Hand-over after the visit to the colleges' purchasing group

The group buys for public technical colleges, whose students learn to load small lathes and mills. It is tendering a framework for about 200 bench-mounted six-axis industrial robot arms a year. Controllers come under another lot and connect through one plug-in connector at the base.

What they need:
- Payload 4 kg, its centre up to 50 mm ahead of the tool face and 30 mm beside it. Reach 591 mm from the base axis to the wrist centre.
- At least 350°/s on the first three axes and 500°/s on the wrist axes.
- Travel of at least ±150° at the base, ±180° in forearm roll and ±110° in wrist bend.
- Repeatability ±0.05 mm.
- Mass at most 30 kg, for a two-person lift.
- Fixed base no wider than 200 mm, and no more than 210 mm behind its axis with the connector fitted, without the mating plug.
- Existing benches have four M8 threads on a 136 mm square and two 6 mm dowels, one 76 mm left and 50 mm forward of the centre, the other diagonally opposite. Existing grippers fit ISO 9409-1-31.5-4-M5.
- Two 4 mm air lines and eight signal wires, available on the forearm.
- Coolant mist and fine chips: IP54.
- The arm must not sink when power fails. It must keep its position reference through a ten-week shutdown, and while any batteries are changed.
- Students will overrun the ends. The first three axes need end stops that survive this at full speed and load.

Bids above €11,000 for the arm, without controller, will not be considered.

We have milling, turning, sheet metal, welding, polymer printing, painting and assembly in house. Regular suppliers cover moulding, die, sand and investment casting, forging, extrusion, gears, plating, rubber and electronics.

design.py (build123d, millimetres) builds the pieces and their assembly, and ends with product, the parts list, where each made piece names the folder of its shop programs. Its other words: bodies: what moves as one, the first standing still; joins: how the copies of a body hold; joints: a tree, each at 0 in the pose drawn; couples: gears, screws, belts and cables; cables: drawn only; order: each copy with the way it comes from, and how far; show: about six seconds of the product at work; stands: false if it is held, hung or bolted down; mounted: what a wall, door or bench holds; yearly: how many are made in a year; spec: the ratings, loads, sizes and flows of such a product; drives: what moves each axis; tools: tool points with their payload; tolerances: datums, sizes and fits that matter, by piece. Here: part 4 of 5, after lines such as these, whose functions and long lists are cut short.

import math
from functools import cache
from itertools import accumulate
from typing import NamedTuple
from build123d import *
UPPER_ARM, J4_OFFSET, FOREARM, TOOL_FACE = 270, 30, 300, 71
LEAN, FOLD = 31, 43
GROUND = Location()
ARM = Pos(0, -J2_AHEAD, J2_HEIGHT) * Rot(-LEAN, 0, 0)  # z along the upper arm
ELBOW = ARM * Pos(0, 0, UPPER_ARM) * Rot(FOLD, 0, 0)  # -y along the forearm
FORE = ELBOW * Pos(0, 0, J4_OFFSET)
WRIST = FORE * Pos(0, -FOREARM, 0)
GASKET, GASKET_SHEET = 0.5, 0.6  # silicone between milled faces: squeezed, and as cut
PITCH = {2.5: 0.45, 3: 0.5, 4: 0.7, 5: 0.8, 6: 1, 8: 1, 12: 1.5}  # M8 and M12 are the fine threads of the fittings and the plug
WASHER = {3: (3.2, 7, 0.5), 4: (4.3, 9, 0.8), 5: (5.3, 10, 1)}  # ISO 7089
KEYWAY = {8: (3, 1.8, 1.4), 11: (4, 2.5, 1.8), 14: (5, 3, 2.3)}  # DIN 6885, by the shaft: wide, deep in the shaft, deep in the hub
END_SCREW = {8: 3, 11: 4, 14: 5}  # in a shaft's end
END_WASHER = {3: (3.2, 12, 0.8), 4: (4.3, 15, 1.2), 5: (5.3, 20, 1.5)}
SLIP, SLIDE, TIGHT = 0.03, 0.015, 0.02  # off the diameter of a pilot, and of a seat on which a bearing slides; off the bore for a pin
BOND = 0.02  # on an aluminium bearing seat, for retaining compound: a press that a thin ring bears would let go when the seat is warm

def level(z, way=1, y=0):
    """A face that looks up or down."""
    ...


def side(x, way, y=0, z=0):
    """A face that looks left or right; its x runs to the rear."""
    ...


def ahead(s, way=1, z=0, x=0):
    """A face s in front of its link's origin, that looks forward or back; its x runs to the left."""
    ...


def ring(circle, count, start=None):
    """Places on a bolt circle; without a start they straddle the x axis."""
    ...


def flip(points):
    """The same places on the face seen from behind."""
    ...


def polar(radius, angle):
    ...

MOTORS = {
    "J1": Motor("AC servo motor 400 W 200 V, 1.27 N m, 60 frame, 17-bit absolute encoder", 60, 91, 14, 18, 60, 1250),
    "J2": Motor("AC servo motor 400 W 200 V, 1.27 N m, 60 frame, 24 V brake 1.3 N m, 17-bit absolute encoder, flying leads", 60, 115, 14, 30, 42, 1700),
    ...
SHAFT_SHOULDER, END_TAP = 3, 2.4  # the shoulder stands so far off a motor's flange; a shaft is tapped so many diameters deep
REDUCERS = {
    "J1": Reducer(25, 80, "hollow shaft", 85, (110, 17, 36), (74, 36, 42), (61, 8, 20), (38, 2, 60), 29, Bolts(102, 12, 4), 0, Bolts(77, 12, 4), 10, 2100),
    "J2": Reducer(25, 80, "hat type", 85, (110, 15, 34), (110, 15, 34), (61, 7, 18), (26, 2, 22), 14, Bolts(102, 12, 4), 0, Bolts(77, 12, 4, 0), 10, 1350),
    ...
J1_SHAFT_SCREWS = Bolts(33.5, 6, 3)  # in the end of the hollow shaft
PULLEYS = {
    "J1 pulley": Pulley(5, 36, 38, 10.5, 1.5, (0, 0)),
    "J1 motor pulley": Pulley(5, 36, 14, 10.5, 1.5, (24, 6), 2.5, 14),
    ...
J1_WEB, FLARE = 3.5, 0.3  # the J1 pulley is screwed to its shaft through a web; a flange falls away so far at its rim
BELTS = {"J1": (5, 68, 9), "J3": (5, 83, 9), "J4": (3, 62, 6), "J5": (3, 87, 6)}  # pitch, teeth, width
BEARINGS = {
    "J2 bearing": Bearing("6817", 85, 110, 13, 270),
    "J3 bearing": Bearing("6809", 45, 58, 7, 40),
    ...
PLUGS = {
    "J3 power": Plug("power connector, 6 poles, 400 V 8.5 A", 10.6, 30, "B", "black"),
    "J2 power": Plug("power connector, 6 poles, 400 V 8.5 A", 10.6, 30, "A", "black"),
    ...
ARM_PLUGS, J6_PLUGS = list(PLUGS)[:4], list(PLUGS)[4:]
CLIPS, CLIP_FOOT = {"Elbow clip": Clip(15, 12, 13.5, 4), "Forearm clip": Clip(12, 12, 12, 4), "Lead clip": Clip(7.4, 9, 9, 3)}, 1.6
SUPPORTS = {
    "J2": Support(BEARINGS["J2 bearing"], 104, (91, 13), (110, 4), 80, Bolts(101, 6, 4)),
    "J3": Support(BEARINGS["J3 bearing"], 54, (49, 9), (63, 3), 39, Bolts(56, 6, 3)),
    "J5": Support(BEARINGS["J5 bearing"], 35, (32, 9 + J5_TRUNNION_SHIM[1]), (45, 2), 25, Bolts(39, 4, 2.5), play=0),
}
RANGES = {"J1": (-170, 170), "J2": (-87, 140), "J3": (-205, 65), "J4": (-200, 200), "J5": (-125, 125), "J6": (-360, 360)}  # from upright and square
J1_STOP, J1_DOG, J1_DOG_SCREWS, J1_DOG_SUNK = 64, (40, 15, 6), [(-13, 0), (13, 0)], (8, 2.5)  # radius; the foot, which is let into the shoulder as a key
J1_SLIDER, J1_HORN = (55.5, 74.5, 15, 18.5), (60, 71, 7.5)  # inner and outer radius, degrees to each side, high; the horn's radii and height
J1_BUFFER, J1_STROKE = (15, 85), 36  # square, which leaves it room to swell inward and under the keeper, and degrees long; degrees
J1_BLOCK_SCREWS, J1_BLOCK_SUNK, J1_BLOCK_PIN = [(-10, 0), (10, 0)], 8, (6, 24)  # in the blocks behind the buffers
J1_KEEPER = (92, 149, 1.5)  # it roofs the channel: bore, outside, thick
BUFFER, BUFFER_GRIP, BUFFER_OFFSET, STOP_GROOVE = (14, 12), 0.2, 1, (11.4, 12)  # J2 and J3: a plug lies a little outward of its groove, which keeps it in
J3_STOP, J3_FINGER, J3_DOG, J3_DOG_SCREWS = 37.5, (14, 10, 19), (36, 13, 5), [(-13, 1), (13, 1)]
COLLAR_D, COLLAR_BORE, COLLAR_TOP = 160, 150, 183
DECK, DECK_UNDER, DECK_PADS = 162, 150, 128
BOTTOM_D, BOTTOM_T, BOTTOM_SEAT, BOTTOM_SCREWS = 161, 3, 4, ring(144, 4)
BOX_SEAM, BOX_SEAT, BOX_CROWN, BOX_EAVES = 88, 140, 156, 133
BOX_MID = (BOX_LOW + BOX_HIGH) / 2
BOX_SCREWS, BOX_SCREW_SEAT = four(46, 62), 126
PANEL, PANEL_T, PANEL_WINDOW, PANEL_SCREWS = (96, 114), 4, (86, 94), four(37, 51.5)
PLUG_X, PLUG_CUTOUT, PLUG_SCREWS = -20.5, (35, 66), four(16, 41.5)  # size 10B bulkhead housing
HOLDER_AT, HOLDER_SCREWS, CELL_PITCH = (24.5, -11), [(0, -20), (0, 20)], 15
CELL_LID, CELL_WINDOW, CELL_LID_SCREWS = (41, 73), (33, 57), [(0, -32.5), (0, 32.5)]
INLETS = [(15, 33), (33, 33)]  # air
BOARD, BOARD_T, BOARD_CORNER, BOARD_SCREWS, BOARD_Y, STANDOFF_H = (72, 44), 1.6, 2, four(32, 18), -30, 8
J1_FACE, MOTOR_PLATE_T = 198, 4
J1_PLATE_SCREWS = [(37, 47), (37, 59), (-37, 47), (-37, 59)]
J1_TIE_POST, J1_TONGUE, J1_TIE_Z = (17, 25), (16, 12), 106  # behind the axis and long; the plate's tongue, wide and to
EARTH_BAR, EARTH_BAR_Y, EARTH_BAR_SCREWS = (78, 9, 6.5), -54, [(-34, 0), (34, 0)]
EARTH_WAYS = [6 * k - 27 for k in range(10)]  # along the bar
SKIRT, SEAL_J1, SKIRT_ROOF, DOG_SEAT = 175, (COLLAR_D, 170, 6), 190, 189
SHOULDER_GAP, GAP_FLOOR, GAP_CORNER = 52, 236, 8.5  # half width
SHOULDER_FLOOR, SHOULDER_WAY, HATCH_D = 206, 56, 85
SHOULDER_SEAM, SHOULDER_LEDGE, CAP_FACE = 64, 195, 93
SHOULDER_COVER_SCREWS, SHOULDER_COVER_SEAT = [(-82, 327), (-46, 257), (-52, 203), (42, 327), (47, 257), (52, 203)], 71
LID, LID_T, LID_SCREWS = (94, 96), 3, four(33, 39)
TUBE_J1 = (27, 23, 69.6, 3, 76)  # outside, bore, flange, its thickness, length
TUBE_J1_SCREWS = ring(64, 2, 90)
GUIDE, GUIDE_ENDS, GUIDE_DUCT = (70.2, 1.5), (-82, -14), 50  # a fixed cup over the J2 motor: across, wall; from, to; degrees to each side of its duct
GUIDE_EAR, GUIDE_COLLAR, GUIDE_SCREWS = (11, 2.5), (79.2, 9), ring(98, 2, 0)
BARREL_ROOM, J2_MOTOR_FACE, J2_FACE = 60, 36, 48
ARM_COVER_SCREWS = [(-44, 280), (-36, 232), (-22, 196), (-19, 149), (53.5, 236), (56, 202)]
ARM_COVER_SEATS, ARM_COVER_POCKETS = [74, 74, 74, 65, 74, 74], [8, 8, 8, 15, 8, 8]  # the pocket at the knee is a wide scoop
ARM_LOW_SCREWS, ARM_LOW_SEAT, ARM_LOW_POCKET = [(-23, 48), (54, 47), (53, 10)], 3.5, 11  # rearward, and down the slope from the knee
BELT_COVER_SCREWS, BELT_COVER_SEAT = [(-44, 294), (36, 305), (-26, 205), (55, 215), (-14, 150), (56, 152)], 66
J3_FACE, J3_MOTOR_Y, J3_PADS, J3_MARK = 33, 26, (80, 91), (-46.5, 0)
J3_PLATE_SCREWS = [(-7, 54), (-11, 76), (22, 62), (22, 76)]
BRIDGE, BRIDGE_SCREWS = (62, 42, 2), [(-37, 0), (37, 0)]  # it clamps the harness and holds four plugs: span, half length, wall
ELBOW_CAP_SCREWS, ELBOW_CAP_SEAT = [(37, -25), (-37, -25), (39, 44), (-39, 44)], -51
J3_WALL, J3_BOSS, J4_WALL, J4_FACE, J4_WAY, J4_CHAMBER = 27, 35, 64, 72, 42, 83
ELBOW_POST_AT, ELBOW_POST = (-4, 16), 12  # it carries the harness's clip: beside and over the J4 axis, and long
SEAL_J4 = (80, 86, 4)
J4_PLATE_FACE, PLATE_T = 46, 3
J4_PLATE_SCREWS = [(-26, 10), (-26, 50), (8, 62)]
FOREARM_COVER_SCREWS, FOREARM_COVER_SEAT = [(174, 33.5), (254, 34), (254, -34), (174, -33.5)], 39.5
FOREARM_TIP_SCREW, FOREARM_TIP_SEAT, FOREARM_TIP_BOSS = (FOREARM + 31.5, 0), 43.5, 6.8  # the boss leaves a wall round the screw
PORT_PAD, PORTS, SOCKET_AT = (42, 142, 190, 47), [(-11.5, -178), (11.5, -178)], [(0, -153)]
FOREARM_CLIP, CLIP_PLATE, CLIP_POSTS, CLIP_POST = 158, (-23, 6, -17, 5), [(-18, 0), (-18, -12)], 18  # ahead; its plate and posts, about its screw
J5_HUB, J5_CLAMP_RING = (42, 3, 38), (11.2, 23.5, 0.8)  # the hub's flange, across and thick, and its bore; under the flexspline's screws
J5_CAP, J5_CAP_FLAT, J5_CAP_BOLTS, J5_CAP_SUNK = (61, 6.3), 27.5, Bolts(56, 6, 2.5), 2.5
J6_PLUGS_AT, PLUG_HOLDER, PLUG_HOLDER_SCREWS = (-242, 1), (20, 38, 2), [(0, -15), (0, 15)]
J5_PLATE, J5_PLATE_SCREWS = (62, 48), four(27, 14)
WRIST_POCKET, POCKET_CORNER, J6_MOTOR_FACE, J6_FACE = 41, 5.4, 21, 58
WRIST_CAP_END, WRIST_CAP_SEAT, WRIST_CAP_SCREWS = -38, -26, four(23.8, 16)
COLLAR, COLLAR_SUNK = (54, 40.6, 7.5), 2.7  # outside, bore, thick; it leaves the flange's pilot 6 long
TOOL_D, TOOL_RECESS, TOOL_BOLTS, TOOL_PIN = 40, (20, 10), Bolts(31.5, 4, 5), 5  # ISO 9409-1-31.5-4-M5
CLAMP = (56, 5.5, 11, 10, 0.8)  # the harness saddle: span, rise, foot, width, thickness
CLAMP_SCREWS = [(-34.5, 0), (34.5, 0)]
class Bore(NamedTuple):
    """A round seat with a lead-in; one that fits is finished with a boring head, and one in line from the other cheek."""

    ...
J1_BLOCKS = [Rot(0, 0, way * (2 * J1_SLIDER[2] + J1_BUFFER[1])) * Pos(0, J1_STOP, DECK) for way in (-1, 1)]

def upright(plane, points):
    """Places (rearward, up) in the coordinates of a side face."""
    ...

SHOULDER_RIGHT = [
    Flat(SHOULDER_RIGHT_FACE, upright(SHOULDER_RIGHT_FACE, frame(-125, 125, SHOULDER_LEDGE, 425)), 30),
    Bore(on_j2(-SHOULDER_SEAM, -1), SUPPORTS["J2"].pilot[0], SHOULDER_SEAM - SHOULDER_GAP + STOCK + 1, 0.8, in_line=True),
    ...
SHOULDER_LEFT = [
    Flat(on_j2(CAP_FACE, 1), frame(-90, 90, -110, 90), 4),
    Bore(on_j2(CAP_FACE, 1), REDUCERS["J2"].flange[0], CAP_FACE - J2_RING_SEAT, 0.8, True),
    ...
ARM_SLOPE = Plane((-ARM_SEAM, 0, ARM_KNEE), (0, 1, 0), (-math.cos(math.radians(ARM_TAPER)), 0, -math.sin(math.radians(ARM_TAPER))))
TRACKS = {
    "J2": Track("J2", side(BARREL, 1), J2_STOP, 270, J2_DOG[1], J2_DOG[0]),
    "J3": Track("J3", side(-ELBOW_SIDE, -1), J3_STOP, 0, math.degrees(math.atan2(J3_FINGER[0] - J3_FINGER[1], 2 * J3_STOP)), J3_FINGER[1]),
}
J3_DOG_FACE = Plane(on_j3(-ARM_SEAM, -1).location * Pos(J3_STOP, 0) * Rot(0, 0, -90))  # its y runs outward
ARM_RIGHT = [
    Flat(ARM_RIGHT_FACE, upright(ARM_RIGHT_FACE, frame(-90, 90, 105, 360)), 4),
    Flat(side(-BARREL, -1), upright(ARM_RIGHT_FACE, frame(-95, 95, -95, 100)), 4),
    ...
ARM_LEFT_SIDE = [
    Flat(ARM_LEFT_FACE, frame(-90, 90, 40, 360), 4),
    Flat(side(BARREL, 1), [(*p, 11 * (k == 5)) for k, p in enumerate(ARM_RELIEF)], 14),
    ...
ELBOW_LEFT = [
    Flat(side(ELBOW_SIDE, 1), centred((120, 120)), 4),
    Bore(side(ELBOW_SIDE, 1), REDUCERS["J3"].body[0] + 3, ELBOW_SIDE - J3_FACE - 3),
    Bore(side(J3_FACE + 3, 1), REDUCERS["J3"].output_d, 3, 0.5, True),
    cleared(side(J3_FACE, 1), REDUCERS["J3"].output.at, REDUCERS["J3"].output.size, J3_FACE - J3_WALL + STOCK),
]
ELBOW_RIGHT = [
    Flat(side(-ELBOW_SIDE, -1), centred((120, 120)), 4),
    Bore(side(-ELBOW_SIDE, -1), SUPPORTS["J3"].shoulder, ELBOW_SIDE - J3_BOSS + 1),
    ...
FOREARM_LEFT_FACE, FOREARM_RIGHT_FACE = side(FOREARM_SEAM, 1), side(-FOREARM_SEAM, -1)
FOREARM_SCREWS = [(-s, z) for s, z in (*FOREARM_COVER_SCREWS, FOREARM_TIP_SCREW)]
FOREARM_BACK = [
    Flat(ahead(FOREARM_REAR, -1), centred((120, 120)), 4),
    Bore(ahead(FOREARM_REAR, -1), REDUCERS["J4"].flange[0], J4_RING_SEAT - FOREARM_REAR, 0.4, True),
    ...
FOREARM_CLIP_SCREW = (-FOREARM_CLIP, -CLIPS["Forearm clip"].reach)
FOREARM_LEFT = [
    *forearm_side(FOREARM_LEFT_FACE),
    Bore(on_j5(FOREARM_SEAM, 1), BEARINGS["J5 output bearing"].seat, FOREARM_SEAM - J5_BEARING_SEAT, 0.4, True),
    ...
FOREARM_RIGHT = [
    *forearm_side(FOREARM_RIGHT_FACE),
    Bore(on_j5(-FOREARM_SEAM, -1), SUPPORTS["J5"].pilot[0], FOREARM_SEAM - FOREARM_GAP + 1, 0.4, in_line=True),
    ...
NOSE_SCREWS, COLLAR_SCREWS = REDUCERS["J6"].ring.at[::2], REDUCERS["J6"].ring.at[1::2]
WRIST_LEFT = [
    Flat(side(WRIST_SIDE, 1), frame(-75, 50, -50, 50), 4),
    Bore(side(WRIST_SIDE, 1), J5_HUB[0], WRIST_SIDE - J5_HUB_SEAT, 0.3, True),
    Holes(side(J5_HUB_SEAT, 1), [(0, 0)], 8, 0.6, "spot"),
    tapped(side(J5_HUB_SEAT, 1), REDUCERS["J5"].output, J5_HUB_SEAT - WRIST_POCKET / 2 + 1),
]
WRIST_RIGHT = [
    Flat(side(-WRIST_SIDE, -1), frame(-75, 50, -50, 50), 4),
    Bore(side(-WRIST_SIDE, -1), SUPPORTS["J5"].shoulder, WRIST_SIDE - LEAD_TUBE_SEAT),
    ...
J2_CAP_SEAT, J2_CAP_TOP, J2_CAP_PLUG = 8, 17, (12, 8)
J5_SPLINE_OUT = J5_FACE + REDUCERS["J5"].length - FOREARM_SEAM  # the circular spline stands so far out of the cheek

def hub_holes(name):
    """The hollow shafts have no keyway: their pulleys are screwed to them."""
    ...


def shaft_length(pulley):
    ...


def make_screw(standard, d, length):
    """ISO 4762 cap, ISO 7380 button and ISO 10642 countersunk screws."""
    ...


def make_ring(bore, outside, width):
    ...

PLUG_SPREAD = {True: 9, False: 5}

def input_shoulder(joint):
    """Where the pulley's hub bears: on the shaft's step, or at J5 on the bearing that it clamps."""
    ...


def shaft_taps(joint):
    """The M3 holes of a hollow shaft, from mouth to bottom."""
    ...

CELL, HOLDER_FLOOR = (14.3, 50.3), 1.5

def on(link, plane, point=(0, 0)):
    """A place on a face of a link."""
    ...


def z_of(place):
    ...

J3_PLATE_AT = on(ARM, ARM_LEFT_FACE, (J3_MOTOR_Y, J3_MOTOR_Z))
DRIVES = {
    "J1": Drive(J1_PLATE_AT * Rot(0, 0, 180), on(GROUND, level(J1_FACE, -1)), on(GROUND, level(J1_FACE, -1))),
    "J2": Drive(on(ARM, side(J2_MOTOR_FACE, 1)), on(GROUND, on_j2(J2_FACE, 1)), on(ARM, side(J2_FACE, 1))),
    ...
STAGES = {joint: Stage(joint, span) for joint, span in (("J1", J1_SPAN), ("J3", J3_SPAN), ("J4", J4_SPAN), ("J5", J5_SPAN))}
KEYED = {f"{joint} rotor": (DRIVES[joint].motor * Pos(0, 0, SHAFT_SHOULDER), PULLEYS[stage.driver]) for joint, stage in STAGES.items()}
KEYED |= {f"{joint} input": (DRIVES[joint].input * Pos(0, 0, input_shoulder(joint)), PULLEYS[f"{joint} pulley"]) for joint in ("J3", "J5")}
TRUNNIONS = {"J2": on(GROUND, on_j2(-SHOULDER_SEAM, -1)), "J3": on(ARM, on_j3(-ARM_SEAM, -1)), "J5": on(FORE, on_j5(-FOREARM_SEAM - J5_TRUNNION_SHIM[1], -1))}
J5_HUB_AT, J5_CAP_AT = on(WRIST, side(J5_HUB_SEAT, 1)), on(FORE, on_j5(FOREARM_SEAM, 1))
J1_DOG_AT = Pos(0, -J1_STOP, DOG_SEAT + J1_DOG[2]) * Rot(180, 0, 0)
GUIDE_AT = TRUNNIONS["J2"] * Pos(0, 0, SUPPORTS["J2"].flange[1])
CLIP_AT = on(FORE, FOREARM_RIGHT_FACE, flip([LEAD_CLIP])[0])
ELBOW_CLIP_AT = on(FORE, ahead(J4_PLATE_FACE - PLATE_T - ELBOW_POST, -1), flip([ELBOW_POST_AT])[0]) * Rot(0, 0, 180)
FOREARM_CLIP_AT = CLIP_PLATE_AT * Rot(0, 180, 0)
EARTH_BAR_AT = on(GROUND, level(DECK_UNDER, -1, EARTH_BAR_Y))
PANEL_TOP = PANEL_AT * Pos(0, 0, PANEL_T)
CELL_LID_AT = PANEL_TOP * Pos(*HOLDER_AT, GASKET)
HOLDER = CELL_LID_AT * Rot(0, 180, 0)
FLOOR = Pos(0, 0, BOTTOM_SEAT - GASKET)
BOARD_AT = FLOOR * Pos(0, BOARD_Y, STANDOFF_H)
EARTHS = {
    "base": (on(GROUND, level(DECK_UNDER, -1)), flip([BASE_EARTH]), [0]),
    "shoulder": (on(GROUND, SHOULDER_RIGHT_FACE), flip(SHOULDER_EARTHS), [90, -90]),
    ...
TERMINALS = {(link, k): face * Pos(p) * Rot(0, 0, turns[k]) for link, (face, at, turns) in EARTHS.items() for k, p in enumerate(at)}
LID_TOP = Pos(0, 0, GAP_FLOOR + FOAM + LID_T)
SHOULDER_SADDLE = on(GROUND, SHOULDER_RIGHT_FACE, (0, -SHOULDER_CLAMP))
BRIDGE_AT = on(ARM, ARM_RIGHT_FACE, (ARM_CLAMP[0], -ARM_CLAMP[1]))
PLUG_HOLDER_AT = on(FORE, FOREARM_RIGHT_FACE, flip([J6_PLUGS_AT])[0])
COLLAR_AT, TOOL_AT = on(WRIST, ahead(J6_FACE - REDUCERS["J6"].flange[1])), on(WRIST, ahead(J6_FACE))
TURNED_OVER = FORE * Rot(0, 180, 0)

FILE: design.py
PAD = on(FORE, level(PORT_PAD[3]))


# ================================================================ screws
class Screws(NamedTuple):
    body: str
    face: Location  # under the heads, looking toward the driver
    at: list
    d: float
    length: float
    standard: str = "ISO4762"

    places = property(lambda s: [s.face * Pos(p) for p in s.at])
    shape = property(lambda s: make_screw(s.standard, s.d, s.length))
    label = property(lambda s: f"{s.standard} M{s.d:g}x{s.length}")


class Washers(NamedTuple):
    body: str
    face: Location
    at: list
    d: float
    large: bool = False

    places = property(lambda w: [w.face * Pos(p) for p in w.at])
    sizes = property(lambda w: (END_WASHER if w.large else WASHER)[w.d])
    length = property(lambda w: w.sizes[2])
    shape = property(lambda w: make_ring(*w.sizes))
    label = property(lambda w: "large washer {} x {} x {}".format(*w.sizes) if w.large else f"ISO7089 M{w.d}")


def up(place, height):
    return place * Pos(0, 0, height)


def down(place, depth):
    """The face so far under a place that looks the other way."""
    return place * Pos(0, 0, -depth) * Rot(180, 0, 0)


def ring_screws(joint, body, length, lift=0):
    r = REDUCERS[joint]
    return Screws(body, up(DRIVES[joint].housing, r.flange[2] - r.sunk + lift), r.ring.at, r.ring.size, length)


def reverse_ring_screws(joint, body, length, lift=0):
    r = REDUCERS[joint]
    return Screws(body, down(DRIVES[joint].housing, lift - r.flange[1]), r.ring.at, r.ring.size, length)


def output_screws(joint, body, length, wall):
    r = REDUCERS[joint]
    return Screws(body, down(DRIVES[joint].output, wall), r.output.at, r.output.size, length)


def motor_screws(joint, body, length):
    m = MOTORS[joint]
    return Screws(body, down(DRIVES[joint].motor, m.flange), m.holes, m.screw, length)


def trunnion_screws(joint, body, length, standard="ISO4762"):
    s = SUPPORTS[joint]
    return Screws(body, up(TRUNNIONS[joint], s.flange[1]), s.bolts.at, s.bolts.size, length, standard)


def cable_cover_screws(seat, length):
    face = side(-seat, -1)
    return Screws("upper arm", on(ARM, face), upright(face, [p for p, x in zip(ARM_COVER_SCREWS, ARM_COVER_SEATS) if x == seat]), 4, length)


def on_washers(name, length, standard="ISO4762"):
    w = WASHERS[name]
    return Screws(w.body, up(w.face, w.length), w.at, w.d, length, standard)


ONE = [(0, 0)]
WASHERS = {
    "J1 plate washer": Washers("base", on(GROUND, level(DECK_PADS - MOTOR_PLATE_T, -1)), flip(J1_PLATE_SCREWS), 4),
    "Lid washer": Washers("shoulder", on(GROUND, level(GAP_FLOOR)), LID_SCREWS, 5),
    "J3 plate washer": Washers("upper arm", up(J3_PLATE_AT, MOTOR_PLATE_T), J3_PLATE_SCREWS, 4),
    "J4 plate washer": Washers("elbow", on(ELBOW, ahead(J4_PLATE_FACE - PLATE_T, -1)), flip(J4_PLATE_SCREWS), 3),
    "J5 plate washer": Washers("forearm", up(DRIVES["J5"].motor, PLATE_T), J5_PLATE_SCREWS, 3),
    **{f"{shaft} end washer": Washers(shaft, up(place, p.grip), ONE, END_SCREW[p.bore], True) for shaft, (place, p) in KEYED.items()},
}
# Cap screws are class 12.9. Those of the motors, reducers, plates, stops and trunnions go in with thread lock; the short and the turning ones are bought coated with it.
# The battery board's spacers and the cell holder's screws go in with sealant, as their threads pass through to the outside.
SCREWS = {
    "Rear box screw": Screws("base", on(GROUND, ahead(-BOX_SCREW_SEAT, -1, BOX_MID)), BOX_SCREWS, 4, 45),
    "Connector plate screw": Screws("base", PANEL_TOP, PANEL_SCREWS, 4, 10, "ISO7380"),
    "Connector screw": Screws("base", PANEL_TOP * Pos(PLUG_X, 0, 4), PLUG_SCREWS, 4, 8),
    "Cell holder screw": Screws("base", up(HOLDER, HOLDER_FLOOR), HOLDER_SCREWS, 3, 5, "ISO7380"),
    "Cell lid screw": Screws("base", up(CELL_LID_AT, PANEL_T), CELL_LID_SCREWS, 3, 8, "ISO7380"),
    "Bottom plate screw": Screws("base", down(FLOOR, BOTTOM_T - 0.12), BOTTOM_SCREWS, 4, 10, "ISO10642"),
    "Board screw": Screws("base", up(BOARD_AT, BOARD_T), BOARD_SCREWS, 3, 6),
    **{f"{link.capitalize()} earth screw": Screws(link, up(face, 1.6), at, 4, 8) for link, (face, at, _) in EARTHS.items()},
    "Earth bar screw": Screws("base", up(EARTH_BAR_AT, EARTH_BAR[2]), EARTH_BAR_SCREWS, 4, 12),
    "Left block screw": Screws("base", up(J1_BLOCKS[0], J1_SLIDER[3] - J1_BLOCK_SUNK), J1_BLOCK_SCREWS, 6, 20),
    "Right block screw": Screws("base", up(J1_BLOCKS[1], J1_SLIDER[3] - J1_BLOCK_SUNK), J1_BLOCK_SCREWS, 6, 20),
    "Shoulder dog screw": Screws("shoulder", up(J1_DOG_AT, J1_DOG[2] - J1_DOG_SUNK[1]), J1_DOG_SCREWS, 4, 10, "ISO7380"),
    "J1 pulley thread-lock screw": Screws("J1 input", up(DRIVES["J1"].input, REDUCERS["J1"].shaft[2] + J1_WEB), J1_SHAFT_SCREWS.at, 3, 8),
    "J1 ring screw": reverse_ring_screws("J1", "base", 30, J1_KEEPER[2]),
    "J1 motor screw": motor_screws("J1", "base", 12),
    "J1 plate screw": on_washers("J1 plate washer", 12),
    "J1 output screw": output_screws("J1", "shoulder", 16, SHOULDER_FLOOR - J1_FACE),
    "J1 tube screw": Screws("shoulder", Pos(0, 0, SHOULDER_FLOOR + TUBE_J1[3]), TUBE_J1_SCREWS, 3, 10),
    "Lid screw": Screws("shoulder", LID_TOP, LID_SCREWS, 4, 10),
    "J2 ring screw": ring_screws("J2", "shoulder", 35, J2_CAP_SEAT),
    "J2 trunnion screw": trunnion_screws("J2", "shoulder", 10),
    "Guide screw": Screws("shoulder", up(GUIDE_AT, GUIDE_EAR[1]), GUIDE_SCREWS, 3, 6, "ISO7380"),
    "Shoulder saddle screw": Screws("shoulder", up(SHOULDER_SADDLE, CLAMP[4]), CLAMP_SCREWS, 3, 6),
    "Shoulder cover screw": Screws("shoulder", on(GROUND, side(-SHOULDER_COVER_SEAT, -1)), flip(SHOULDER_COVER_SCREWS), 3, 12),
    "J2 output screw": output_screws("J2", "upper arm", 16, J2_FACE - J2_MOTOR_FACE - 4.5),
    "J2 motor screw": motor_screws("J2", "upper arm", 16),
    "J2 shaft thread-lock screw": Screws("J2 rotor", up(DRIVES["J2"].input, REDUCERS["J2"].shaft[2]), ONE, 5, 14),
    "J3 ring thread-lock screw": ring_screws("J3", "upper arm", 10),
    "J3 trunnion screw": trunnion_screws("J3", "upper arm", 10),
    "J3 motor screw": motor_screws("J3", "upper arm", 12),
    "J3 plate screw": on_washers("J3 plate washer", 12),
    "J3 dog screw": Screws("upper arm", on(ARM, J3_DOG_FACE.offset(J3_DOG[2])), J3_DOG_SCREWS, 4, 12),
    "Bridge screw": Screws("upper arm", up(BRIDGE_AT, BRIDGE[2]), BRIDGE_SCREWS, 3, 8, "ISO7380"),
    "Cable cover screw": cable_cover_screws(74, 20),
    "Cable cover knee screw": cable_cover_screws(65, 12),
    "Cable cover low screw": Screws("upper arm", on(ARM, ARM_SLOPE.offset(ARM_LOW_SEAT)), ARM_LOW_SCREWS, 4, 10),
    "Belt cover screw": Screws("upper arm", on(ARM, side(BELT_COVER_SEAT, 1)), BELT_COVER_SCREWS, 3, 12),
    "J3 output screw": output_screws("J3", "elbow", 14, J3_FACE - J3_WALL),
    "J4 output screw": output_screws("J4", "elbow", 16, J4_FACE - J4_WALL),
    "J4 motor screw": motor_screws("J4", "elbow", 8),
    "J4 plate screw": on_washers("J4 plate washer", 10),
    "Elbow cap screw": Screws("elbow", on(ELBOW, ahead(ELBOW_CAP_SEAT, -1)), flip(ELBOW_CAP_SCREWS), 3, 10),
    "J4 ring screw": reverse_ring_screws("J4", "forearm", 30),
    "J5 spline thread-lock screw": Screws("forearm", up(J5_CAP_AT, J5_CAP[1] - 0.09), REDUCERS["J5"].ring.at, 3, 6, "ISO10642"),
    "J5 cap screw": Screws("forearm", up(J5_CAP_AT, J5_CAP[1] - J5_CAP_SUNK), J5_CAP_BOLTS.at, 2.5, 8),
    "Elbow clip screw": Screws("elbow", up(ELBOW_CLIP_AT, CLIP_FOOT), ONE, 4, 8),
    "Forearm clip screw": Screws("forearm", up(FOREARM_CLIP_AT, CLIP_FOOT), ONE, 4, 8),
    "Clip post screw": Screws("forearm", on(FORE, FOREARM_LEFT_FACE, FOREARM_CLIP_SCREW), CLIP_POSTS, 4, 12),
    "Lead clip screw": Screws("forearm", up(CLIP_AT, CLIP_FOOT), ONE, 3, 6, "ISO7380"),
    "Plug holder screw": Screws("forearm", up(PLUG_HOLDER_AT, PLUG_HOLDER[2]), PLUG_HOLDER_SCREWS, 3, 8, "ISO7380"),
    "J5 trunnion screw": trunnion_screws("J5", "forearm", 8, "ISO7380"),
    "J5 motor screw": motor_screws("J5", "forearm", 8),
    "J5 plate screw": on_washers("J5 plate washer", 10),
    "Left cover screw": Screws("forearm", on(FORE, side(FOREARM_COVER_SEAT, 1)), FOREARM_SCREWS[:4], 2.5, 8),
    "Right cover screw": Screws("forearm", on(TURNED_OVER, side(FOREARM_COVER_SEAT, 1)), FOREARM_SCREWS[:4], 2.5, 8),
    "Left tip screw": Screws("forearm", on(FORE, side(FOREARM_TIP_SEAT, 1)), FOREARM_SCREWS[4:], 2.5, 12),
    "Right tip screw": Screws("forearm", on(TURNED_OVER, side(FOREARM_TIP_SEAT, 1)), FOREARM_SCREWS[4:], 2.5, 12),
    "J5 output thread-lock screw": Screws("wrist", up(DRIVES["J5"].output, REDUCERS["J5"].tapped + J5_CLAMP_RING[2]), REDUCERS["J5"].output.at, 3, 10),
    "J6 motor screw": motor_screws("J6", "wrist", 10),
    "Nose screw": Screws("wrist", up(COLLAR_AT, COLLAR[2] - COLLAR_SUNK), NOSE_SCREWS, 2.5, 35),
    "J6 shaft thread-lock screw": Screws("J6 rotor", down(DRIVES["J6"].input, -REDUCERS["J6"].shaft[1]), ONE, 3, 10),
    "Collar screw": Screws("wrist", up(COLLAR_AT, COLLAR[2] - COLLAR_SUNK), COLLAR_SCREWS, 2.5, 14),
    "Wrist cap screw": Screws("wrist", on(WRIST, ahead(WRIST_CAP_SEAT, -1)), WRIST_CAP_SCREWS, 2.5, 8),
    "Flange thread-lock screw": output_screws("J6", "flange", 8, TOOL_FACE - J6_FACE - TOOL_RECESS[1]),
}
SCREWS |= {f"{shaft} thread-lock screw": on_washers(f"{shaft} end washer", 2 * END_SCREW[p.bore], "ISO7380") for shaft, (_, p) in KEYED.items()}
J4_HUB_SCREWS = [f"J4 pulley thread-lock screw {letter}" for letter in "ABC"]
SCREWS |= {name: Screws("J4 input", on(STAGES["J4"].driven_at, hole.plane.offset(-0.09)), ONE, 3, 6, "ISO10642") for name, hole in zip(J4_HUB_SCREWS, hub_holes("J4 pulley"))}
FASTENERS = SCREWS | WASHERS


def fasteners(name):
    return [place * FASTENERS[name].shape for place in FASTENERS[name].places]


# ================================================================ parts list
WHITE, DARK = "white paint", "#2b2b2d paint"
CAST, BAR, SHEET, NYLON = "aluminium A356", "aluminium 6061-T6", "aluminium 5052-H32", "PA12"
MADE = {
    (CAST, DARK): ["Base", "Rear box"],
    (CAST, WHITE): ["Shoulder", "Upper arm", "Elbow", "Forearm", "Wrist body"],
    (NYLON, WHITE): ["Shoulder cover", "Cable cover", "Belt cover", "Elbow cap", "Forearm cover", "Wrist cap"],
    (NYLON, "white plastic"): ["J2 harness guide", "J2 motor sleeve", "Plug bridge", "J6 plug holder"],
    ("silicone", "grey rubber"): ["Box gasket", "Panel gasket", "Cell lid gasket", "Bottom gasket"],
    ("foam", "grey rubber"): ["Lid gasket", "Shoulder gasket", "Cable cover gasket", "Slope gasket", "Belt cover gasket", "Elbow gasket", "Forearm gasket", "Wrist gasket"],
    (BAR, "anodised aluminium"): [*PULLEYS, "J5 cap", "J6 lead tube"],
    (BAR, WHITE): ["J2 cap", "Wrist nose"],
    (BAR, "black paint"): ["Collar"],
    ("steel C45", "blackened steel"): ["Tool flange", "J2 trunnion", "J3 trunnion", "J5 trunnion", "J5 hub", "J1 stop dog", "J1 stop slider", "J1 stop block", "J2 stop dog", "J3 stop dog"],
    ("acetal (POM)", "white plastic"): ["J1 cable tube", "J4 cable tube"],
    ("mild steel S235", "zinc steel"): ["Bottom plate", "J1 motor plate", "J3 motor plate", "J4 motor plate", "J5 motor plate", "Clip plate"],
    ("stainless steel 304", "stainless steel"): ["Harness saddle", "J1 buffer keeper", "J5 shim", "J5 trunnion shim", "J5 clamp ring"],
    ("mild steel S235", DARK): ["Connector plate", "Cell lid"],
    (SHEET, WHITE): ["Shoulder lid"],
    ("FR4", "green plastic"): ["Battery board"],
}


def xyz(vector):
    return [round(v, 4) + 0 for v in vector]


def bought(name, material, finish, grams, threads=()):
    return {"bought": name, "material": material, "finish": finish, "grams": round(grams, 1)} | ({"threads": list(threads)} if threads else {})


def thread(d, start, end, at=(0, 0), male=False):
    return {"male": male, "d": d, "pitch": PITCH[d], "from": [*at, start], "to": [*at, end]}


def end_thread(d, end):
    return [thread(END_SCREW[d], end, end - END_TAP * END_SCREW[d])]


def drive_parts(joint):
    m, r = MOTORS[joint], REDUCERS[joint]
    housing, output = (0.45, 0.1) if joint == "J5" else (0.37, 0.46) if r.output_d >= 60 else (0.54, 0.33)
    spline = [thread(r.ring.size, r.flange[2], r.flange[1], p) for p in r.ring.at] * (joint == "J5")
    face = [thread(r.output.size, 0, r.tapped, p) for p in r.output.at] * (joint != "J5")
    if f"{joint} input" in KEYED:
        pulley = PULLEYS[f"{joint} pulley"]
        shaft = end_thread(pulley.bore, input_shoulder(joint) + shaft_length(pulley))
    else:
        shaft = [thread(3, 0, 0) | {"from": xyz(mouth), "to": xyz(bottom)} for mouth, bottom in shaft_taps(joint)] if joint in STAGES else []
    parts = {
        f"{joint} motor": bought(m.label, "steel", "black paint", 0.8 * m.grams),
        f"{joint} rotor": bought(m.label, "steel", "steel", 0.2 * m.grams, end_thread(m.shaft_d, m.shaft) if joint in STAGES else [thread(m.shaft_screw, m.shaft, m.shaft - 12)]),
        f"{joint} reducer": bought(r.label, "steel", "steel", housing * r.grams, spline),
        f"{joint} flexspline": bought(r.label, "steel", "steel", output * r.grams, face),
        f"{joint} wave generator": bought(r.label, "steel", "steel", (1 - housing - output) * r.grams, shaft),
    }
    if joint in STAGES:
        pitch, teeth, width = BELTS[joint]
        parts[f"{joint} belt"] = bought(f"timing belt HTD {pitch * teeth}-{pitch}M-{width}", "rubber", "black rubber", pitch * pitch * teeth * width / 1200)
    return parts


def parallel_key(pulley):
    wide = KEYWAY[pulley.bore][0]
    return bought(f"parallel key DIN 6885 B {wide} x {wide} x {pulley.key}", "steel", "steel", 0.00785 * wide * wide * pulley.key)


def fastener(name):
    s = FASTENERS[name]
    if isinstance(s, Washers) and s.large:
        return bought(s.label, "steel", "zinc steel", 0.006 * s.sizes[1] ** 2 * s.length)
    return {"bought": s.label} | ({"finish": "stainless steel"} if any(word in name for word in ("cover", "tip", "Elbow cap", "Wrist cap", "Lid screw")) else {})


def spacer(size, high, stud):
    return bought(f"hexagon spacer M{size} x {high}, male and female", "brass", "brass", 0.02 * size * size * high, [thread(size, 0, -stud, male=True), thread(size, high, high - 2 * size)])


M8_SHANK = [thread(8, 0, -9, male=True)]
PIECES = {
    **{name: {"folder": name.lower().replace(" ", "_"), "material": material, "finish": finish} for (material, finish), names in MADE.items() for name in names},
    **{name: part for joint in DRIVES for name, part in drive_parts(joint).items()},
    **{name: fastener(name) for name in FASTENERS},
    **{f"{name} {part} ring": bought(f"ball bearing {b.number}-2RS, {b.bore} x {b.outside} x {b.width}", "steel", "steel", b.grams / 2) for name, b in BEARINGS.items() for part in ("inner", "outer")},
    **{f"{shaft} key": parallel_key(pulley) for shaft, (_, pulley) in KEYED.items()},
    "Main connector": bought("heavy-duty connector size 10B, bulkhead housing with two levers, modular insert of 24 poles 250 V 10 A, 25 poles 50 V 4 A and earth", "aluminium", "#c8cacc paint", 190),
    "Air inlet": bought("push-in bulkhead fitting for 4 mm tube, M8x1, 10 bar", "brass", "black plastic", 9, M8_SHANK),
    "Air inlet nut": {"bought": "ISO4035 M8x1"},
    "Air outlet": bought("push-in bulkhead fitting for 4 mm tube, M8x1, 10 bar", "brass", "black plastic", 9, M8_SHANK),
    "User socket": bought("M8x1 panel socket, 8 poles, 30 V 1.5 A", "brass", "nickel", 3, M8_SHANK),
    "Cell holder": bought("battery holder 2 x AA with four leads", "PP", "black plastic", 9),
    "Cell": bought("lithium thionyl chloride primary cell ER14505, 3.6 V 2.4 Ah", "steel", "#5a3c8c plastic", 18),
    "Standoff": spacer(3, STANDOFF_H, BOTTOM_T),
    "J1 tie post": spacer(4, J1_TIE_POST[1], MOTOR_PLATE_T),
    "Elbow clip post": spacer(4, ELBOW_POST, PLATE_T),
    "Forearm clip post": spacer(4, CLIP_POST, PLATE_T),
    **{f"{joint} cable tie": bought("cable tie 3.6 x 140", "PA6", "black plastic", 0.4) for joint in ("J1", "J2 loop")},
    "J2 guide cable tie": bought("cable tie 3.6 x 300", "PA6", "black plastic", 0.9),
    **{f"{name} plug": bought(plug.label, "PA6", f"{plug.colour} plastic", plug.wide * plug.long / 80) for name, plug in PLUGS.items()},
    "Lead grommet": bought("split sealing insert 6 thick, for a bore of 20 and two cables of 3.5", "rubber NBR", "black rubber", 2),
    **{name: bought(f"rubber-lined P-clip {c.bore:.0f} x {c.wide}", "steel", "zinc steel", c.bore * c.wide / 22) for name, c in CLIPS.items()},
    "Earth bar": bought(f"earth terminal bar, {len(EARTH_WAYS)} ways of 4 mm2", "brass", "brass", 30),
    "J2 cap plug": bought("screw plug DIN 906 M12x1.5, coated with sealant", "steel", "zinc steel", 6, [thread(J2_CAP_PLUG[0], 0, -J2_CAP_PLUG[1], male=True)]),
    "Saddle tape": bought("self-adhesive EPDM foam tape 10 x 1.5", "foam", "black rubber", 0.1),
    "Earth terminal": bought("crimp ring terminal M4, 1.5 mm2", "copper", "tin", 1),
    "Earth washer": bought("serrated lock washer DIN 6798 A 4.3", "steel", "zinc steel", 0.2),
    "J1 buffer": bought(f"polyurethane buffer bar 95 Shore A, {J1_BUFFER[0]} x {J1_BUFFER[0]} x {math.radians(J1_BUFFER[1]) * (COLLAR_BORE - J1_BUFFER[0]) / 2:.0f}", "rubber", "#d9a21b rubber", 26),
    "J1 block pin": {"bought": "ISO2338 {}x{}".format(*J1_BLOCK_PIN)},
    **{f"{joint} buffer": bought("polyurethane buffer 95 Shore A, round {} x {}".format(*BUFFER), "rubber", "#d9a21b rubber", 2.2) for joint in TRACKS},
    "J1 seal": bought("NBR lip seal {} x {} x {}".format(*SEAL_J1), "rubber NBR", "black rubber", 22),
    "J4 seal": bought("NBR lip seal {} x {} x {}".format(*SEAL_J4), "rubber NBR", "black rubber", 4),
    "J2 cap O-ring": {"bought": "ORING 86x2"},
    "J2 motor O-ring": {"bought": "ORING 50x1.5"},
    "J2 output O-ring": {"bought": "ORING 50x1.5"},
}


def copies(*names):
    """Every copy of a set of fasteners; of other pieces the first, unless a number is given."""
    return [copy for name in names for copy in ([f"{name}-{k}" for k in range(1, len(FASTENERS[name].at) + 1)] if name in FASTENERS else [name if name[-2] == "-" or name[0] == "@" else f"{name}-1"])]


def several(name, *numbers):
    return [f"{name}-{k}" for k in numbers]


def plugs(names):
    return [f"{name} plug" for name in names]


def earth(link):
    return [f"Earth {part}-{k}" for k, (owner, _) in enumerate(TERMINALS, 1) if owner == link for part in ("washer", "terminal")]


# ================================================================ bodies and joints
LINKS = {
    "base": ["Base", "J1 reducer", "J1 motor", "J1 belt", *earth("base")],
    "shoulder": ["Shoulder", "J1 flexspline", "J1 seal", "J1 stop dog", "J1 cable tube", "Lid gasket", "Shoulder lid", "J2 reducer", "J2 cap O-ring", "J2 cap", "J2 cap plug", "J2 trunnion",
                 "J2 bearing inner ring", "J2 stop dog", "J2 harness guide", "J2 guide cable tie", "Harness saddle", *several("Saddle tape", 1, 2), *earth("shoulder"), "Shoulder gasket", "Shoulder cover"],
    "upper arm": ["Upper arm", "J2 flexspline", "J2 bearing outer ring", *several("J2 buffer", 1, 2), "J2 output O-ring", "J2 motor O-ring", "J2 motor", "J2 motor sleeve", "J2 loop cable tie",
                  "J3 reducer", "J3 motor", "J3 motor plate", "J3 belt", "J3 trunnion", "J3 bearing inner ring", "J3 stop dog", "Plug bridge", *plugs(ARM_PLUGS),
                  *several("Saddle tape", 3, 4), *earth("upper arm"), "Cable cover gasket", "Slope gasket", "Cable cover", "Belt cover gasket", "Belt cover"],
    "elbow": ["Elbow", "J3 flexspline", "J3 bearing outer ring", *several("J3 buffer", 1, 2), "J4 seal", "J4 flexspline", "J4 motor", "J4 motor plate", "J4 belt", "Elbow clip post", "Elbow clip",
              *earth("elbow"), "Elbow gasket", "Elbow cap"],
    "forearm": ["Forearm", "J4 reducer", "J4 cable tube", "Clip plate", *several("Forearm clip post", 1, 2), "Forearm clip", *several("Air outlet", 1, 2), "User socket",
                "J5 reducer", "J5 cap", "J5 shim", "J5 output bearing outer ring", "J6 plug holder", *plugs(J6_PLUGS),
                "J5 input bearing outer ring", "J5 motor", "J5 motor plate", "J5 belt", "J5 trunnion", "J5 trunnion shim", "J5 bearing inner ring", "Lead clip", *earth("forearm"),
                *several("Forearm gasket", 1, 2), *several("Forearm cover", 1, 2)],
    "wrist": ["Wrist body", "Wrist nose", "J5 flexspline", "J5 clamp ring", "J5 hub", "J5 output bearing inner ring", "J5 pilot bearing outer ring", "J5 bearing outer ring", "J6 lead tube", "Lead grommet",
              "J6 motor", "J6 reducer", "Collar", "Wrist gasket", "Wrist cap"],
    "flange": ["Tool flange", "J6 flexspline"],
}
SHAFTS = {
    **{f"{joint} rotor": [f"{joint} rotor", STAGES[joint].driver if joint in STAGES else f"{joint} wave generator"] for joint in DRIVES},
    **{f"{joint} input": [f"{joint} wave generator", stage.driven] for joint, stage in STAGES.items()},
}
SHAFTS["J5 input"] += ["J5 pilot bearing inner ring", "J5 input bearing inner ring"]
BODIES = {body: copies(*names, *[f"{body} key"] * (body in KEYED), *[name for name, s in FASTENERS.items() if s.body == body]) for body, names in (LINKS | SHAFTS).items()}


class Joint(NamedTuple):
    on: str
    moves: str
    axis: Location
    pose: float
    carries: str  # the link with the motor
    rated: float
    peak: float
    speed: float

JOINTS = {
    "J1": Joint("base", "shoulder", Pos(0, 0, J1_FACE), 0, "base", 65, 170, 416),
    "J2": Joint("shoulder", "upper arm", on(ARM, side(0, 1)), -LEAN, "upper arm", 70, 175, 416),
    "J3": Joint("upper arm", "elbow", on(ELBOW, side(0, 1)), FOLD, "upper arm", 35, 95, 450),
    "J4": Joint("elbow", "forearm", DRIVES["J4"].housing, 0, "elbow", 5.5, 16, 560),
    "J5": Joint("forearm", "wrist", on(WRIST, side(0, 1)), 0, "forearm", 5.4, 16, 560),
    "J6": Joint("wrist", "flange", TOOL_AT, 0, "wrist", 3.5, 8.3, 720),
}


def hinge(name, fixed, moves, at, along):
    return {"name": name, "type": "hinge", "on": fixed, "moves": moves, "at": xyz(at.position), "axis": xyz(z_of(along))}


def hinges(name):
    joint, drive = JOINTS[name], DRIVES[name]
    shafts = {f"{name} rotor": drive.motor} | ({f"{name} input": drive.input} if name in STAGES else {})
    # A range is the controller's. The dogs of J1 to J3 meet their buffers just beyond it, and J4 to J6 have none.
    # J2 reaches its forward limit with the forearm raised; folded down, the forearm would meet the base first.
    return [hinge(name, joint.on, joint.moves, joint.axis, joint.axis) | {"range": [limit - joint.pose for limit in RANGES[name]]} | ({"after": {"J3": -180}} if name == "J2" else {}),
            *[hinge(shaft, joint.carries, shaft, place, joint.axis) for shaft, place in shafts.items()]]


def couples(name):
    """Where the flexspline lies on the motor's link, the housing is the output, and the ratio is one more."""
    ratio = {"J2": -1 - REDUCERS[name].ratio, "J4": 1 + REDUCERS[name].ratio}.get(name, -REDUCERS[name].ratio)
    wave = {"follows": f"{name} {'input' if name in STAGES else 'rotor'}", "drive": name, "ratio": ratio, "unit": True,
            "between": copies(f"{name} wave generator", f"{name} {'reducer' if name == 'J4' else 'flexspline'}")}
    return [wave] + ([{"follows": f"{name} rotor", "drive": f"{name} input", "between": copies(STAGES[name].driver, STAGES[name].driven), "belt": f"{name} belt-1"}] if name in STAGES else [])


PRESSED = [("J1 seal", "Shoulder"), ("J4 seal", "Elbow"), ("J6 lead tube", "Wrist body"), ("Lead grommet", "J6 lead tube"),
           *[(f"{joint} buffer-{k}", link) for joint, link in (("J2", "Upper arm"), ("J3", "Elbow")) for k in (1, 2)],
           ("J5 pilot bearing outer ring", "J5 hub"), *[(pin, "Base") for pin in several("J1 block pin", 1, 2)]]
BONDED = {"J2 bearing": "Upper arm", "J3 bearing": "Elbow", "J5 bearing": "Wrist body", "J5 output bearing": "Forearm", "J5 input bearing": "J5 cap"}
COVERS = {"Shoulder lid": ["Lid gasket"], "Shoulder cover": ["Shoulder gasket"], "Cable cover": ["Cable cover gasket", "Slope gasket"], "Belt cover": ["Belt cover gasket"], "Elbow cap": ["Elbow gasket"],
          "Forearm cover-1": ["Forearm gasket-1"], "Forearm cover-2": ["Forearm gasket-2"], "Wrist cap": ["Wrist gasket"]}
JOINS = {
    "press": PRESSED,
    "snap": [*[(cell, "Cell holder") for cell in several("Cell", 1, 2)], *[(plug, "Plug bridge") for plug in plugs(ARM_PLUGS)], *[(plug, "J6 plug holder") for plug in plugs(J6_PLUGS)],
             ("J2 motor sleeve", "J2 motor")],
    "tie": [("J1 cable tie", "J1 tie post"), ("J2 guide cable tie", "J2 harness guide"), ("J2 loop cable tie", "J2 motor sleeve")],
    # The tape and the foam gaskets are self-adhesive; a gasket goes onto its cover from its carrier film. The bearings take high-strength retaining compound, on bare, primed seats.
    "glue": [("Saddle tape-1", "Shoulder"), ("Saddle tape-2", "Harness saddle"), ("Saddle tape-3", "Upper arm"), ("Saddle tape-4", "Plug bridge"),
             *[(gasket, name) for name, gaskets in COVERS.items() for gasket in gaskets], *[(f"{name} outer ring", seat) for name, seat in BONDED.items()], ("J5 output bearing inner ring", "J5 hub")],
}


# ================================================================ tolerances
SEAT_BANDS = {18: 0.018, 30: 0.021, 50: 0.025, 80: 0.03, 120: 0.054}  # up to each diameter: H7, and H8 for the J2 seat, which is milled


def held(plane, depth, d, size="H7", position=0.05):
    """A round fit, so far behind a face. A bonded seat's band starts at its bearing's own size."""
    if d in [BEARINGS[name].seat for name in BONDED]:
        size = [-BOND, round(max(min(band for most, band in SEAT_BANDS.items() if round(d) <= most) - BOND, 0), 3)]
    return {"at": xyz(plane.offset(-depth).origin), "d": round(d, 3), "size": size, "position": position}


def drawing(datums, features):
    return {"general": "ISO 2768-mK", "datums": [xyz(plane.from_local_coords(Vector(p))) for plane, *p in datums], "features": features}


def bored(*features):
    """A casting is measured from the floor and the wall of its first seat. Seats that share an axis lie within 0.025 of it."""
    seats = [f for f in features if isinstance(f, Bore) and (f.fit or f.in_line)]
    a = seats[0]
    return drawing([(a.plane, a.d / 2 - 0.5, 0, -a.depth), (a.plane, a.d / 2, 0, -a.depth / 2)], [held(f.plane, min(f.depth / 2, 4), f.d) for f in seats])


def trunnion_drawing(joint):
    s = SUPPORTS[joint]
    pilot, long = s.pilot[0] - SLIP, s.pilot[1]
    return drawing([(level(0), s.flange[0] / 2 - 0.5, 0, 0), (level(0), pilot / 2, 0, -long / 2)],
                   [held(level(0), long / 2, pilot, "h6", 0.025), held(level(0), long + s.bearing.width / 2, s.bearing.bore - SLIDE, "h6", 0.025)])


TOOL_TOP = level(TOOL_FACE - J6_FACE)
TOLERANCES = {
    "Shoulder": bored(*SHOULDER_LEFT, *SHOULDER_RIGHT),
    "Upper arm": bored(*ARM_LEFT_SIDE, *ARM_RIGHT),
    "Elbow": bored(*ELBOW_LEFT, *ELBOW_RIGHT),
    "Forearm": bored(*FOREARM_BACK, *FOREARM_LEFT, *FOREARM_RIGHT),
    "Wrist body": bored(*WRIST_LEFT, *WRIST_RIGHT),
    "J5 cap": drawing([(level(0), J5_CAP[0] / 2 - 1, 0, 0), (level(0), REDUCERS["J5"].flange[0] / 2, 0, J5_SPLINE_OUT / 2)],
                      [held(level(J5_SPLINE_OUT), 1, REDUCERS["J5"].flange[0]), held(level(J5_CAP[1]), 1, BEARINGS["J5 input bearing"].seat, position=0.025)]),
    **{f"{joint} trunnion": trunnion_drawing(joint) for joint in SUPPORTS},
    "Tool flange": drawing([(TOOL_TOP, TOOL_D / 2 - 1, 0, 0), (TOOL_TOP, TOOL_D / 2, 0, -3)], [held(TOOL_TOP, 3, TOOL_D, "h8"), held(TOOL_TOP, 3, TOOL_RECESS[0])]),
}


# ================================================================ order of assembly
UP, DOWN, LEFT, RIGHT, REAR, FRONT = (0, 0, 1), (0, 0, -1), (1, 0, 0), (-1, 0, 0), (0, 1, 0), (0, -1, 0)
FORWARD, ALONG_ARM, OVER_FOREARM = z_of(TOOL_AT), z_of(ARM), z_of(FORE)


def put(names, way=None, travel=0):
    return {"put": copies(*names.split(", "))} | ({"from": xyz(way), "travel": travel} if way is not None else {})


def drive_in(*names, reach=8):
    return [put(name, z_of(FASTENERS[name].face), FASTENERS[name].length + reach) for name in names]


def group(name, *steps):
    return {"group": name, "steps": list(steps)}


def bearing_in(name, way):
    return put(f"{name} outer ring, {name} inner ring", way, 25)


def tied(name):
    return put(f"{name} cable tie") | {"in_place": "tied"}


def earthed(link):
    way = z_of(TERMINALS[link, 0])
    return [*[put(part, way, 10) for part in earth(link)], *drive_in(f"{link.capitalize()} earth screw")]


def pulley_on(shaft, name):
    way = z_of(KEYED[shaft][0])
    return [put(f"{shaft} key", way, 20), put(name, way, 25), *drive_in(f"{shaft} end washer", f"{shaft} thread-lock screw")]


def reducer(joint, *way):
    return put(f"{joint} reducer, {joint} flexspline, {joint} wave generator", *way)


def motor_group(joint, *more):
    return group(f"{joint} servo", put(f"{joint} motor, {joint} rotor"), put(f"{joint} motor plate", z_of(DRIVES[joint].motor), 30), *drive_in(f"{joint} motor screw"),
                 *pulley_on(f"{joint} rotor", STAGES[joint].driver), *more)


def side_drive(joint, travel):
    """The belt goes onto the motor's pulley, and the other pulley into the belt; then the plate is drawn back and tightened."""
    return [motor_group(joint), put(f"@{joint} servo", LEFT, travel), put(f"{joint} belt", LEFT, 20), *pulley_on(f"{joint} input", STAGES[joint].driven), *drive_in(f"{joint} plate washer", f"{joint} plate screw")]


def closed(name, way, travel, *screws):
    """A cover takes its gasket on the bench."""
    return [group(f"{name} sealed", put(name), *[put(gasket, -Vector(way), 10) for gasket in COVERS[name]]), put(f"@{name} sealed", way, travel), *drive_in(*screws)]


# The harness is threaded from the base out as the joints go together, and each tie and clip is closed while it can be reached; the order holds no cables
ORDER = [
    put("Base"), put("J1 block pin-1, J1 block pin-2", UP, 40),
    motor_group("J1", put("J1 belt", UP, 20)), put("@J1 servo", REAR, 150), *drive_in("J1 plate washer", "J1 plate screw"), put("J1 tie post", DOWN, 15),
    group("J1 gear", reducer("J1"), put("J1 pulley", DOWN, 25), *drive_in("J1 pulley thread-lock screw")), put("@J1 gear", UP, 80),
    put("J1 stop block-1, J1 stop block-2", UP, 40), *drive_in("Left block screw", "Right block screw"), put("J1 stop slider", UP, 40), put("J1 buffer-1, J1 buffer-2", UP, 40),
    put("J1 buffer keeper", UP, 30), *drive_in("J1 ring screw"),
    *earthed("base"), put("Earth bar", DOWN, 15), *drive_in("Earth bar screw"),
    group("turret", put("Shoulder"), put("J1 seal", DOWN, 15), put("J1 stop dog", DOWN, 30), *drive_in("Shoulder dog screw")),
    put("@turret", UP, 40), *drive_in("J1 output screw"), put("J1 cable tube", UP, 290), *drive_in("J1 tube screw"), tied("J1"),
    *drive_in("Lid washer"), *closed("Shoulder lid", UP, 170, "Lid screw"),
    group("arm", put("Upper arm"), bearing_in("J2 bearing", RIGHT), put("J2 buffer-1, J2 buffer-2", LEFT, 20)),
    put("@arm", ALONG_ARM, 170), put("J2 stop dog", LEFT, 60), put("J2 output O-ring", LEFT, 60), reducer("J2", LEFT, 60), *drive_in("J2 output screw"),
    put("J2 motor O-ring", RIGHT, 115), put("J2 motor, J2 rotor", RIGHT, 150), *drive_in("J2 motor screw", "J2 shaft thread-lock screw"), put("J2 motor sleeve", RIGHT, 115),
    put("J2 cap O-ring", LEFT, 25), put("J2 cap", LEFT, 25), *drive_in("J2 ring screw"), put("J2 cap plug", LEFT, 15),
    put("J2 trunnion", RIGHT, 55), *drive_in("J2 trunnion screw"), put("J2 harness guide", RIGHT, 80), *drive_in("Guide screw"), tied("J2 guide"), tied("J2 loop"), *earthed("shoulder"),
    put("Saddle tape-1", RIGHT, 10), group("saddle", put("Harness saddle"), put("Saddle tape-2", LEFT, 10)), put("@saddle", RIGHT, 25), *drive_in("Shoulder saddle screw"),
    group(
        "front",
        put("Forearm"), put("Air outlet-1, Air outlet-2, User socket", OVER_FOREARM, 15),
        group("hand", put("Wrist body"), bearing_in("J5 bearing", RIGHT), *closed("Wrist cap", -FORWARD, 20, "Wrist cap screw")), put("@hand", FORWARD, 80),
        group("J5 output", put("J5 hub"), bearing_in("J5 pilot bearing", LEFT)), put("@J5 output", LEFT, 30), bearing_in("J5 output bearing", LEFT),
        put("J5 flexspline", LEFT, 25), put("J5 clamp ring", LEFT, 25), *drive_in("J5 output thread-lock screw"), put("J5 shim", LEFT, 15),
        group("J5 gear", put("J5 cap"), bearing_in("J5 input bearing", RIGHT), put("J5 wave generator", RIGHT, 25), put("J5 reducer", RIGHT, 25), *drive_in("J5 spline thread-lock screw")),
        put("@J5 gear", LEFT, 35), *drive_in("J5 cap screw"),
        group("J6 unit", put("Wrist nose"), put("J6 motor, J6 rotor", -FORWARD, 30), *drive_in("J6 motor screw"), reducer("J6", FORWARD, 30), *drive_in("J6 shaft thread-lock screw"),
              put("Collar", FORWARD, 20), *drive_in("Collar screw"), put("Tool flange", FORWARD, 20), *drive_in("Flange thread-lock screw")),
        # The J6 motor's plugs go ahead of it, out through the wrist's side; the lead tube, the shim and the trunnion are then threaded over them
        put("@J6 unit", FORWARD, 80), *drive_in("Nose screw"), put("J6 lead tube", RIGHT, 30), put("J5 trunnion shim", RIGHT, 15), put("J5 trunnion", RIGHT, 30), *drive_in("J5 trunnion screw"),
        put("J4 cable tube", -FORWARD, 15), group("J4 gear", reducer("J4"), put("J4 pulley", -FORWARD, 25), *drive_in(*J4_HUB_SCREWS)), put("@J4 gear", -FORWARD, 80), *drive_in("J4 ring screw"),
        group("elbow", put("Elbow"), put("J4 seal", FORWARD, 15), bearing_in("J3 bearing", RIGHT), put("J3 buffer-1, J3 buffer-2", RIGHT, 20)),
        put("@elbow", -FORWARD, 80), *drive_in("J4 output screw", reach=110), put("J4 belt", -FORWARD, 110),
    ),
    put("@front", ALONG_ARM, 170), reducer("J3", LEFT, 45), *drive_in("J3 ring thread-lock screw"), *drive_in("J3 output screw", reach=90),
    put("J3 trunnion", RIGHT, 30), *drive_in("J3 trunnion screw"), put("J3 stop dog", RIGHT, 30), *drive_in("J3 dog screw"), *side_drive("J3", 115),
    *earthed("upper arm"), put("Saddle tape-3", RIGHT, 10), group("bridge", put("Plug bridge"), put("Saddle tape-4", LEFT, 10)), put("@bridge", RIGHT, 25), *drive_in("Bridge screw"),
    *[put(plug, RIGHT, 20) for plug in plugs(ARM_PLUGS)],
    motor_group("J4", put("Elbow clip post", -FORWARD, 15)), put("@J4 servo", -FORWARD, 125), *drive_in("J4 plate washer", "J4 plate screw"),
    group("harness clamp", put("Clip plate"), put("Forearm clip post-1, Forearm clip post-2", LEFT, 15), put("Forearm clip", RIGHT, 15), *drive_in("Forearm clip screw")),
    put("@harness clamp") | {"path": [xyz(Vector(RIGHT) * 3), xyz(FORWARD * 30 + OVER_FOREARM * 10), xyz(Vector(RIGHT) * 75)]}, *drive_in("Clip post screw"),
    put("Elbow clip", -FORWARD, 90), *drive_in("Elbow clip screw"), *earthed("elbow"),
    *side_drive("J5", 105), put("Lead grommet", RIGHT, 20), put("Lead clip", RIGHT, 15), *drive_in("Lead clip screw"), *earthed("forearm"),
    put("J6 plug holder", RIGHT, 15), *drive_in("Plug holder screw"), *[put(plug, RIGHT, 20) for plug in plugs(J6_PLUGS)],
    *closed("Elbow cap", -FORWARD, 25, "Elbow cap screw"), *closed("Belt cover", LEFT, 45, "Belt cover screw"), *closed("Shoulder cover", RIGHT, 45, "Shoulder cover screw"),
    *closed("Forearm cover-1", LEFT, 45, "Left cover screw", "Left tip screw"), *closed("Forearm cover-2", RIGHT, 45, "Right cover screw", "Right tip screw"),
    *closed("Cable cover", RIGHT, 45, "Cable cover screw", "Cable cover knee screw", "Cable cover low screw"),
    put("Box gasket", REAR, 40), put("Rear box", REAR, 40), *drive_in("Rear box screw"), put("Panel gasket", REAR, 30),
    group("panel", put("Connector plate"), put("Main connector, Air inlet-1, Air inlet-2", REAR, 20), *drive_in("Connector screw"), put("Air inlet nut-1, Air inlet nut-2", FRONT, 15)),
    put("@panel", REAR, 40), *drive_in("Connector plate screw"), put("Cell lid gasket", REAR, 15),
    group("cells", put("Cell lid"), put("Cell holder", FRONT, 20), *drive_in("Cell holder screw"), put("Cell-1, Cell-2", FRONT, 20)), put("@cells", REAR, 30), *drive_in("Cell lid screw"),
    group("floor", put("Bottom plate"), put("Standoff-1, Standoff-2, Standoff-3, Standoff-4", UP, 15), put("Battery board", UP, 15), *drive_in("Board screw")),
    put("Bottom gasket", DOWN, 15), put("@floor", DOWN, 30), *drive_in("Bottom plate screw"),
]


# ================================================================ harness
FRAMES = {"base": GROUND, "shoulder": GROUND, "upper arm": ARM, "elbow": ELBOW, "forearm": FORE, "wrist": WRIST}
LAY = 4.2  # from cable to cable
# In the order of their places in the bundle: those that reach furthest lie in its middle.
HARNESS = ["user", "air 1", "J6 power", "J5 power", "air 2", "J6 encoder", "J5 encoder", "J4 power", "J4 encoder", "J3 power", "J3 encoder", "J2 power", "J2 encoder", "earth"]
BUNDLE = [(0, 0), *ring(2 * LAY, 6, 0), *[ring(3.5 * LAY, 6)[k] for k in (0, 3, 2, 5, 1, 4)], polar(1.5 * LAY, 30)]
LEADS = HARNESS[9:13]  # these motors lie deep in the upper arm, and have flying leads to the plug bridge
DUCT = (GUIDE[0] + SUPPORTS["J2"].way) / 4  # the radius at which the harness passes between the guide and the trunnion
LOOP_TURN, LOOP_LEGS = 125, (-20, 15)  # in the barrel it rolls as a U: where it turns, from upright toward the front, and its fixed and moving leg
# Between the elbow's clip and the forearm's, 300 of loose, greased cable share J4's twist; a bight under the elbow's cap feeds what the twist draws in
J4_BIGHT = (-26, 20, 12, 52)  # where it rises, turns to the rear and turns down, beside the axis; how far behind J3
CLIPPED = 0.88  # the clips draw the bundle together
CLIP_ONLY = {"J4 power": polar(1.7 * LAY, 150), "J4 encoder": polar(1.7 * LAY, 210), "arriving earth": polar(1.5 * LAY, 330)}  # these end in the elbow


def cable(d, finish, corners):
    """A cable along corners (link, x, y, z), each rounded to more than three diameters."""
    points = [(FRAMES[link] * Pos(*p)).position for link, *p in corners]
    ways = [(b - a).normalized() for a, b in zip(points, points[1:])]
    through = [[corners[0][0], xyz(points[0]), xyz(ways[0])]]
    for (link, *_), p, a, b in zip(corners[1:], points[1:], ways, ways[1:]):
        run = 3.3 * d * math.tan(math.radians(a.get_angle(b)) / 2)
        through += [[link, xyz(p - a * run), xyz(a)], [link, xyz(p + b * run), xyz(b)]] if run > 0.3 else [[link, xyz(p), xyz(a)]]
    return {"d": d, "finish": finish, "through": [*through, [corners[-1][0], xyz(points[-1]), xyz(ways[-1])]]}


def socket(name, lead):
    """The last two corners of a motor's cable."""
    joint, kind = name.split()
    m, link = MOTORS[joint], JOINTS[joint].carries
    at = lambda out: (FRAMES[link].inverse() * DRIVES[joint].motor * Pos(PLUG_SPREAD[m.big] * (1 if kind == "power" else -1), m.frame / 2 - 1 + out, -m.plugs)).position
    return [(link, *at(lead)), (link, *at(0))]


INSERT = BOX_SEAT + GASKET + PANEL_T - 14  # the back of the main connector


def from_connector(x, z, y=45):
    """Out of the main connector and round the right of the J1 motor."""
    return [("base", x, INSERT, z), ("base", x, INSERT - 6, z), ("base", x - 13, 100, z), ("base", x - 13, y, z)]


def lane_of(k):
    """Where the harness lies flat."""
    return LAY * (-1) ** (k + 1) * ((k + 1) // 2)


def through_j1(name):
    """A bight in the base lets the connector plate come off."""
    k = HARNESS.index(name)
    (u, v), lane, low = BUNDLE[k], lane_of(k), 66 + LAY * (k // 2)
    if "air" in name:
        x, low = INLETS[k // 4][0], BOX_MID - INLETS[0][1]
        way = [("base", x, INSERT + 5, low), ("base", x, INSERT - 3, low), ("base", 36 + k, 98, low), ("base", 36 + k, -45, low)]
    else:
        way = from_connector(-24 - 5 * (k % 2), low, -45)
    flat = -SHOULDER_SEAM - 2.8
    return way + [("base", u, -45, low), ("base", u, v, low), ("shoulder", u, v, 222 + u), ("shoulder", -44, lane, 216), ("shoulder", flat, lane, 216), ("shoulder", flat, lane, 262)]
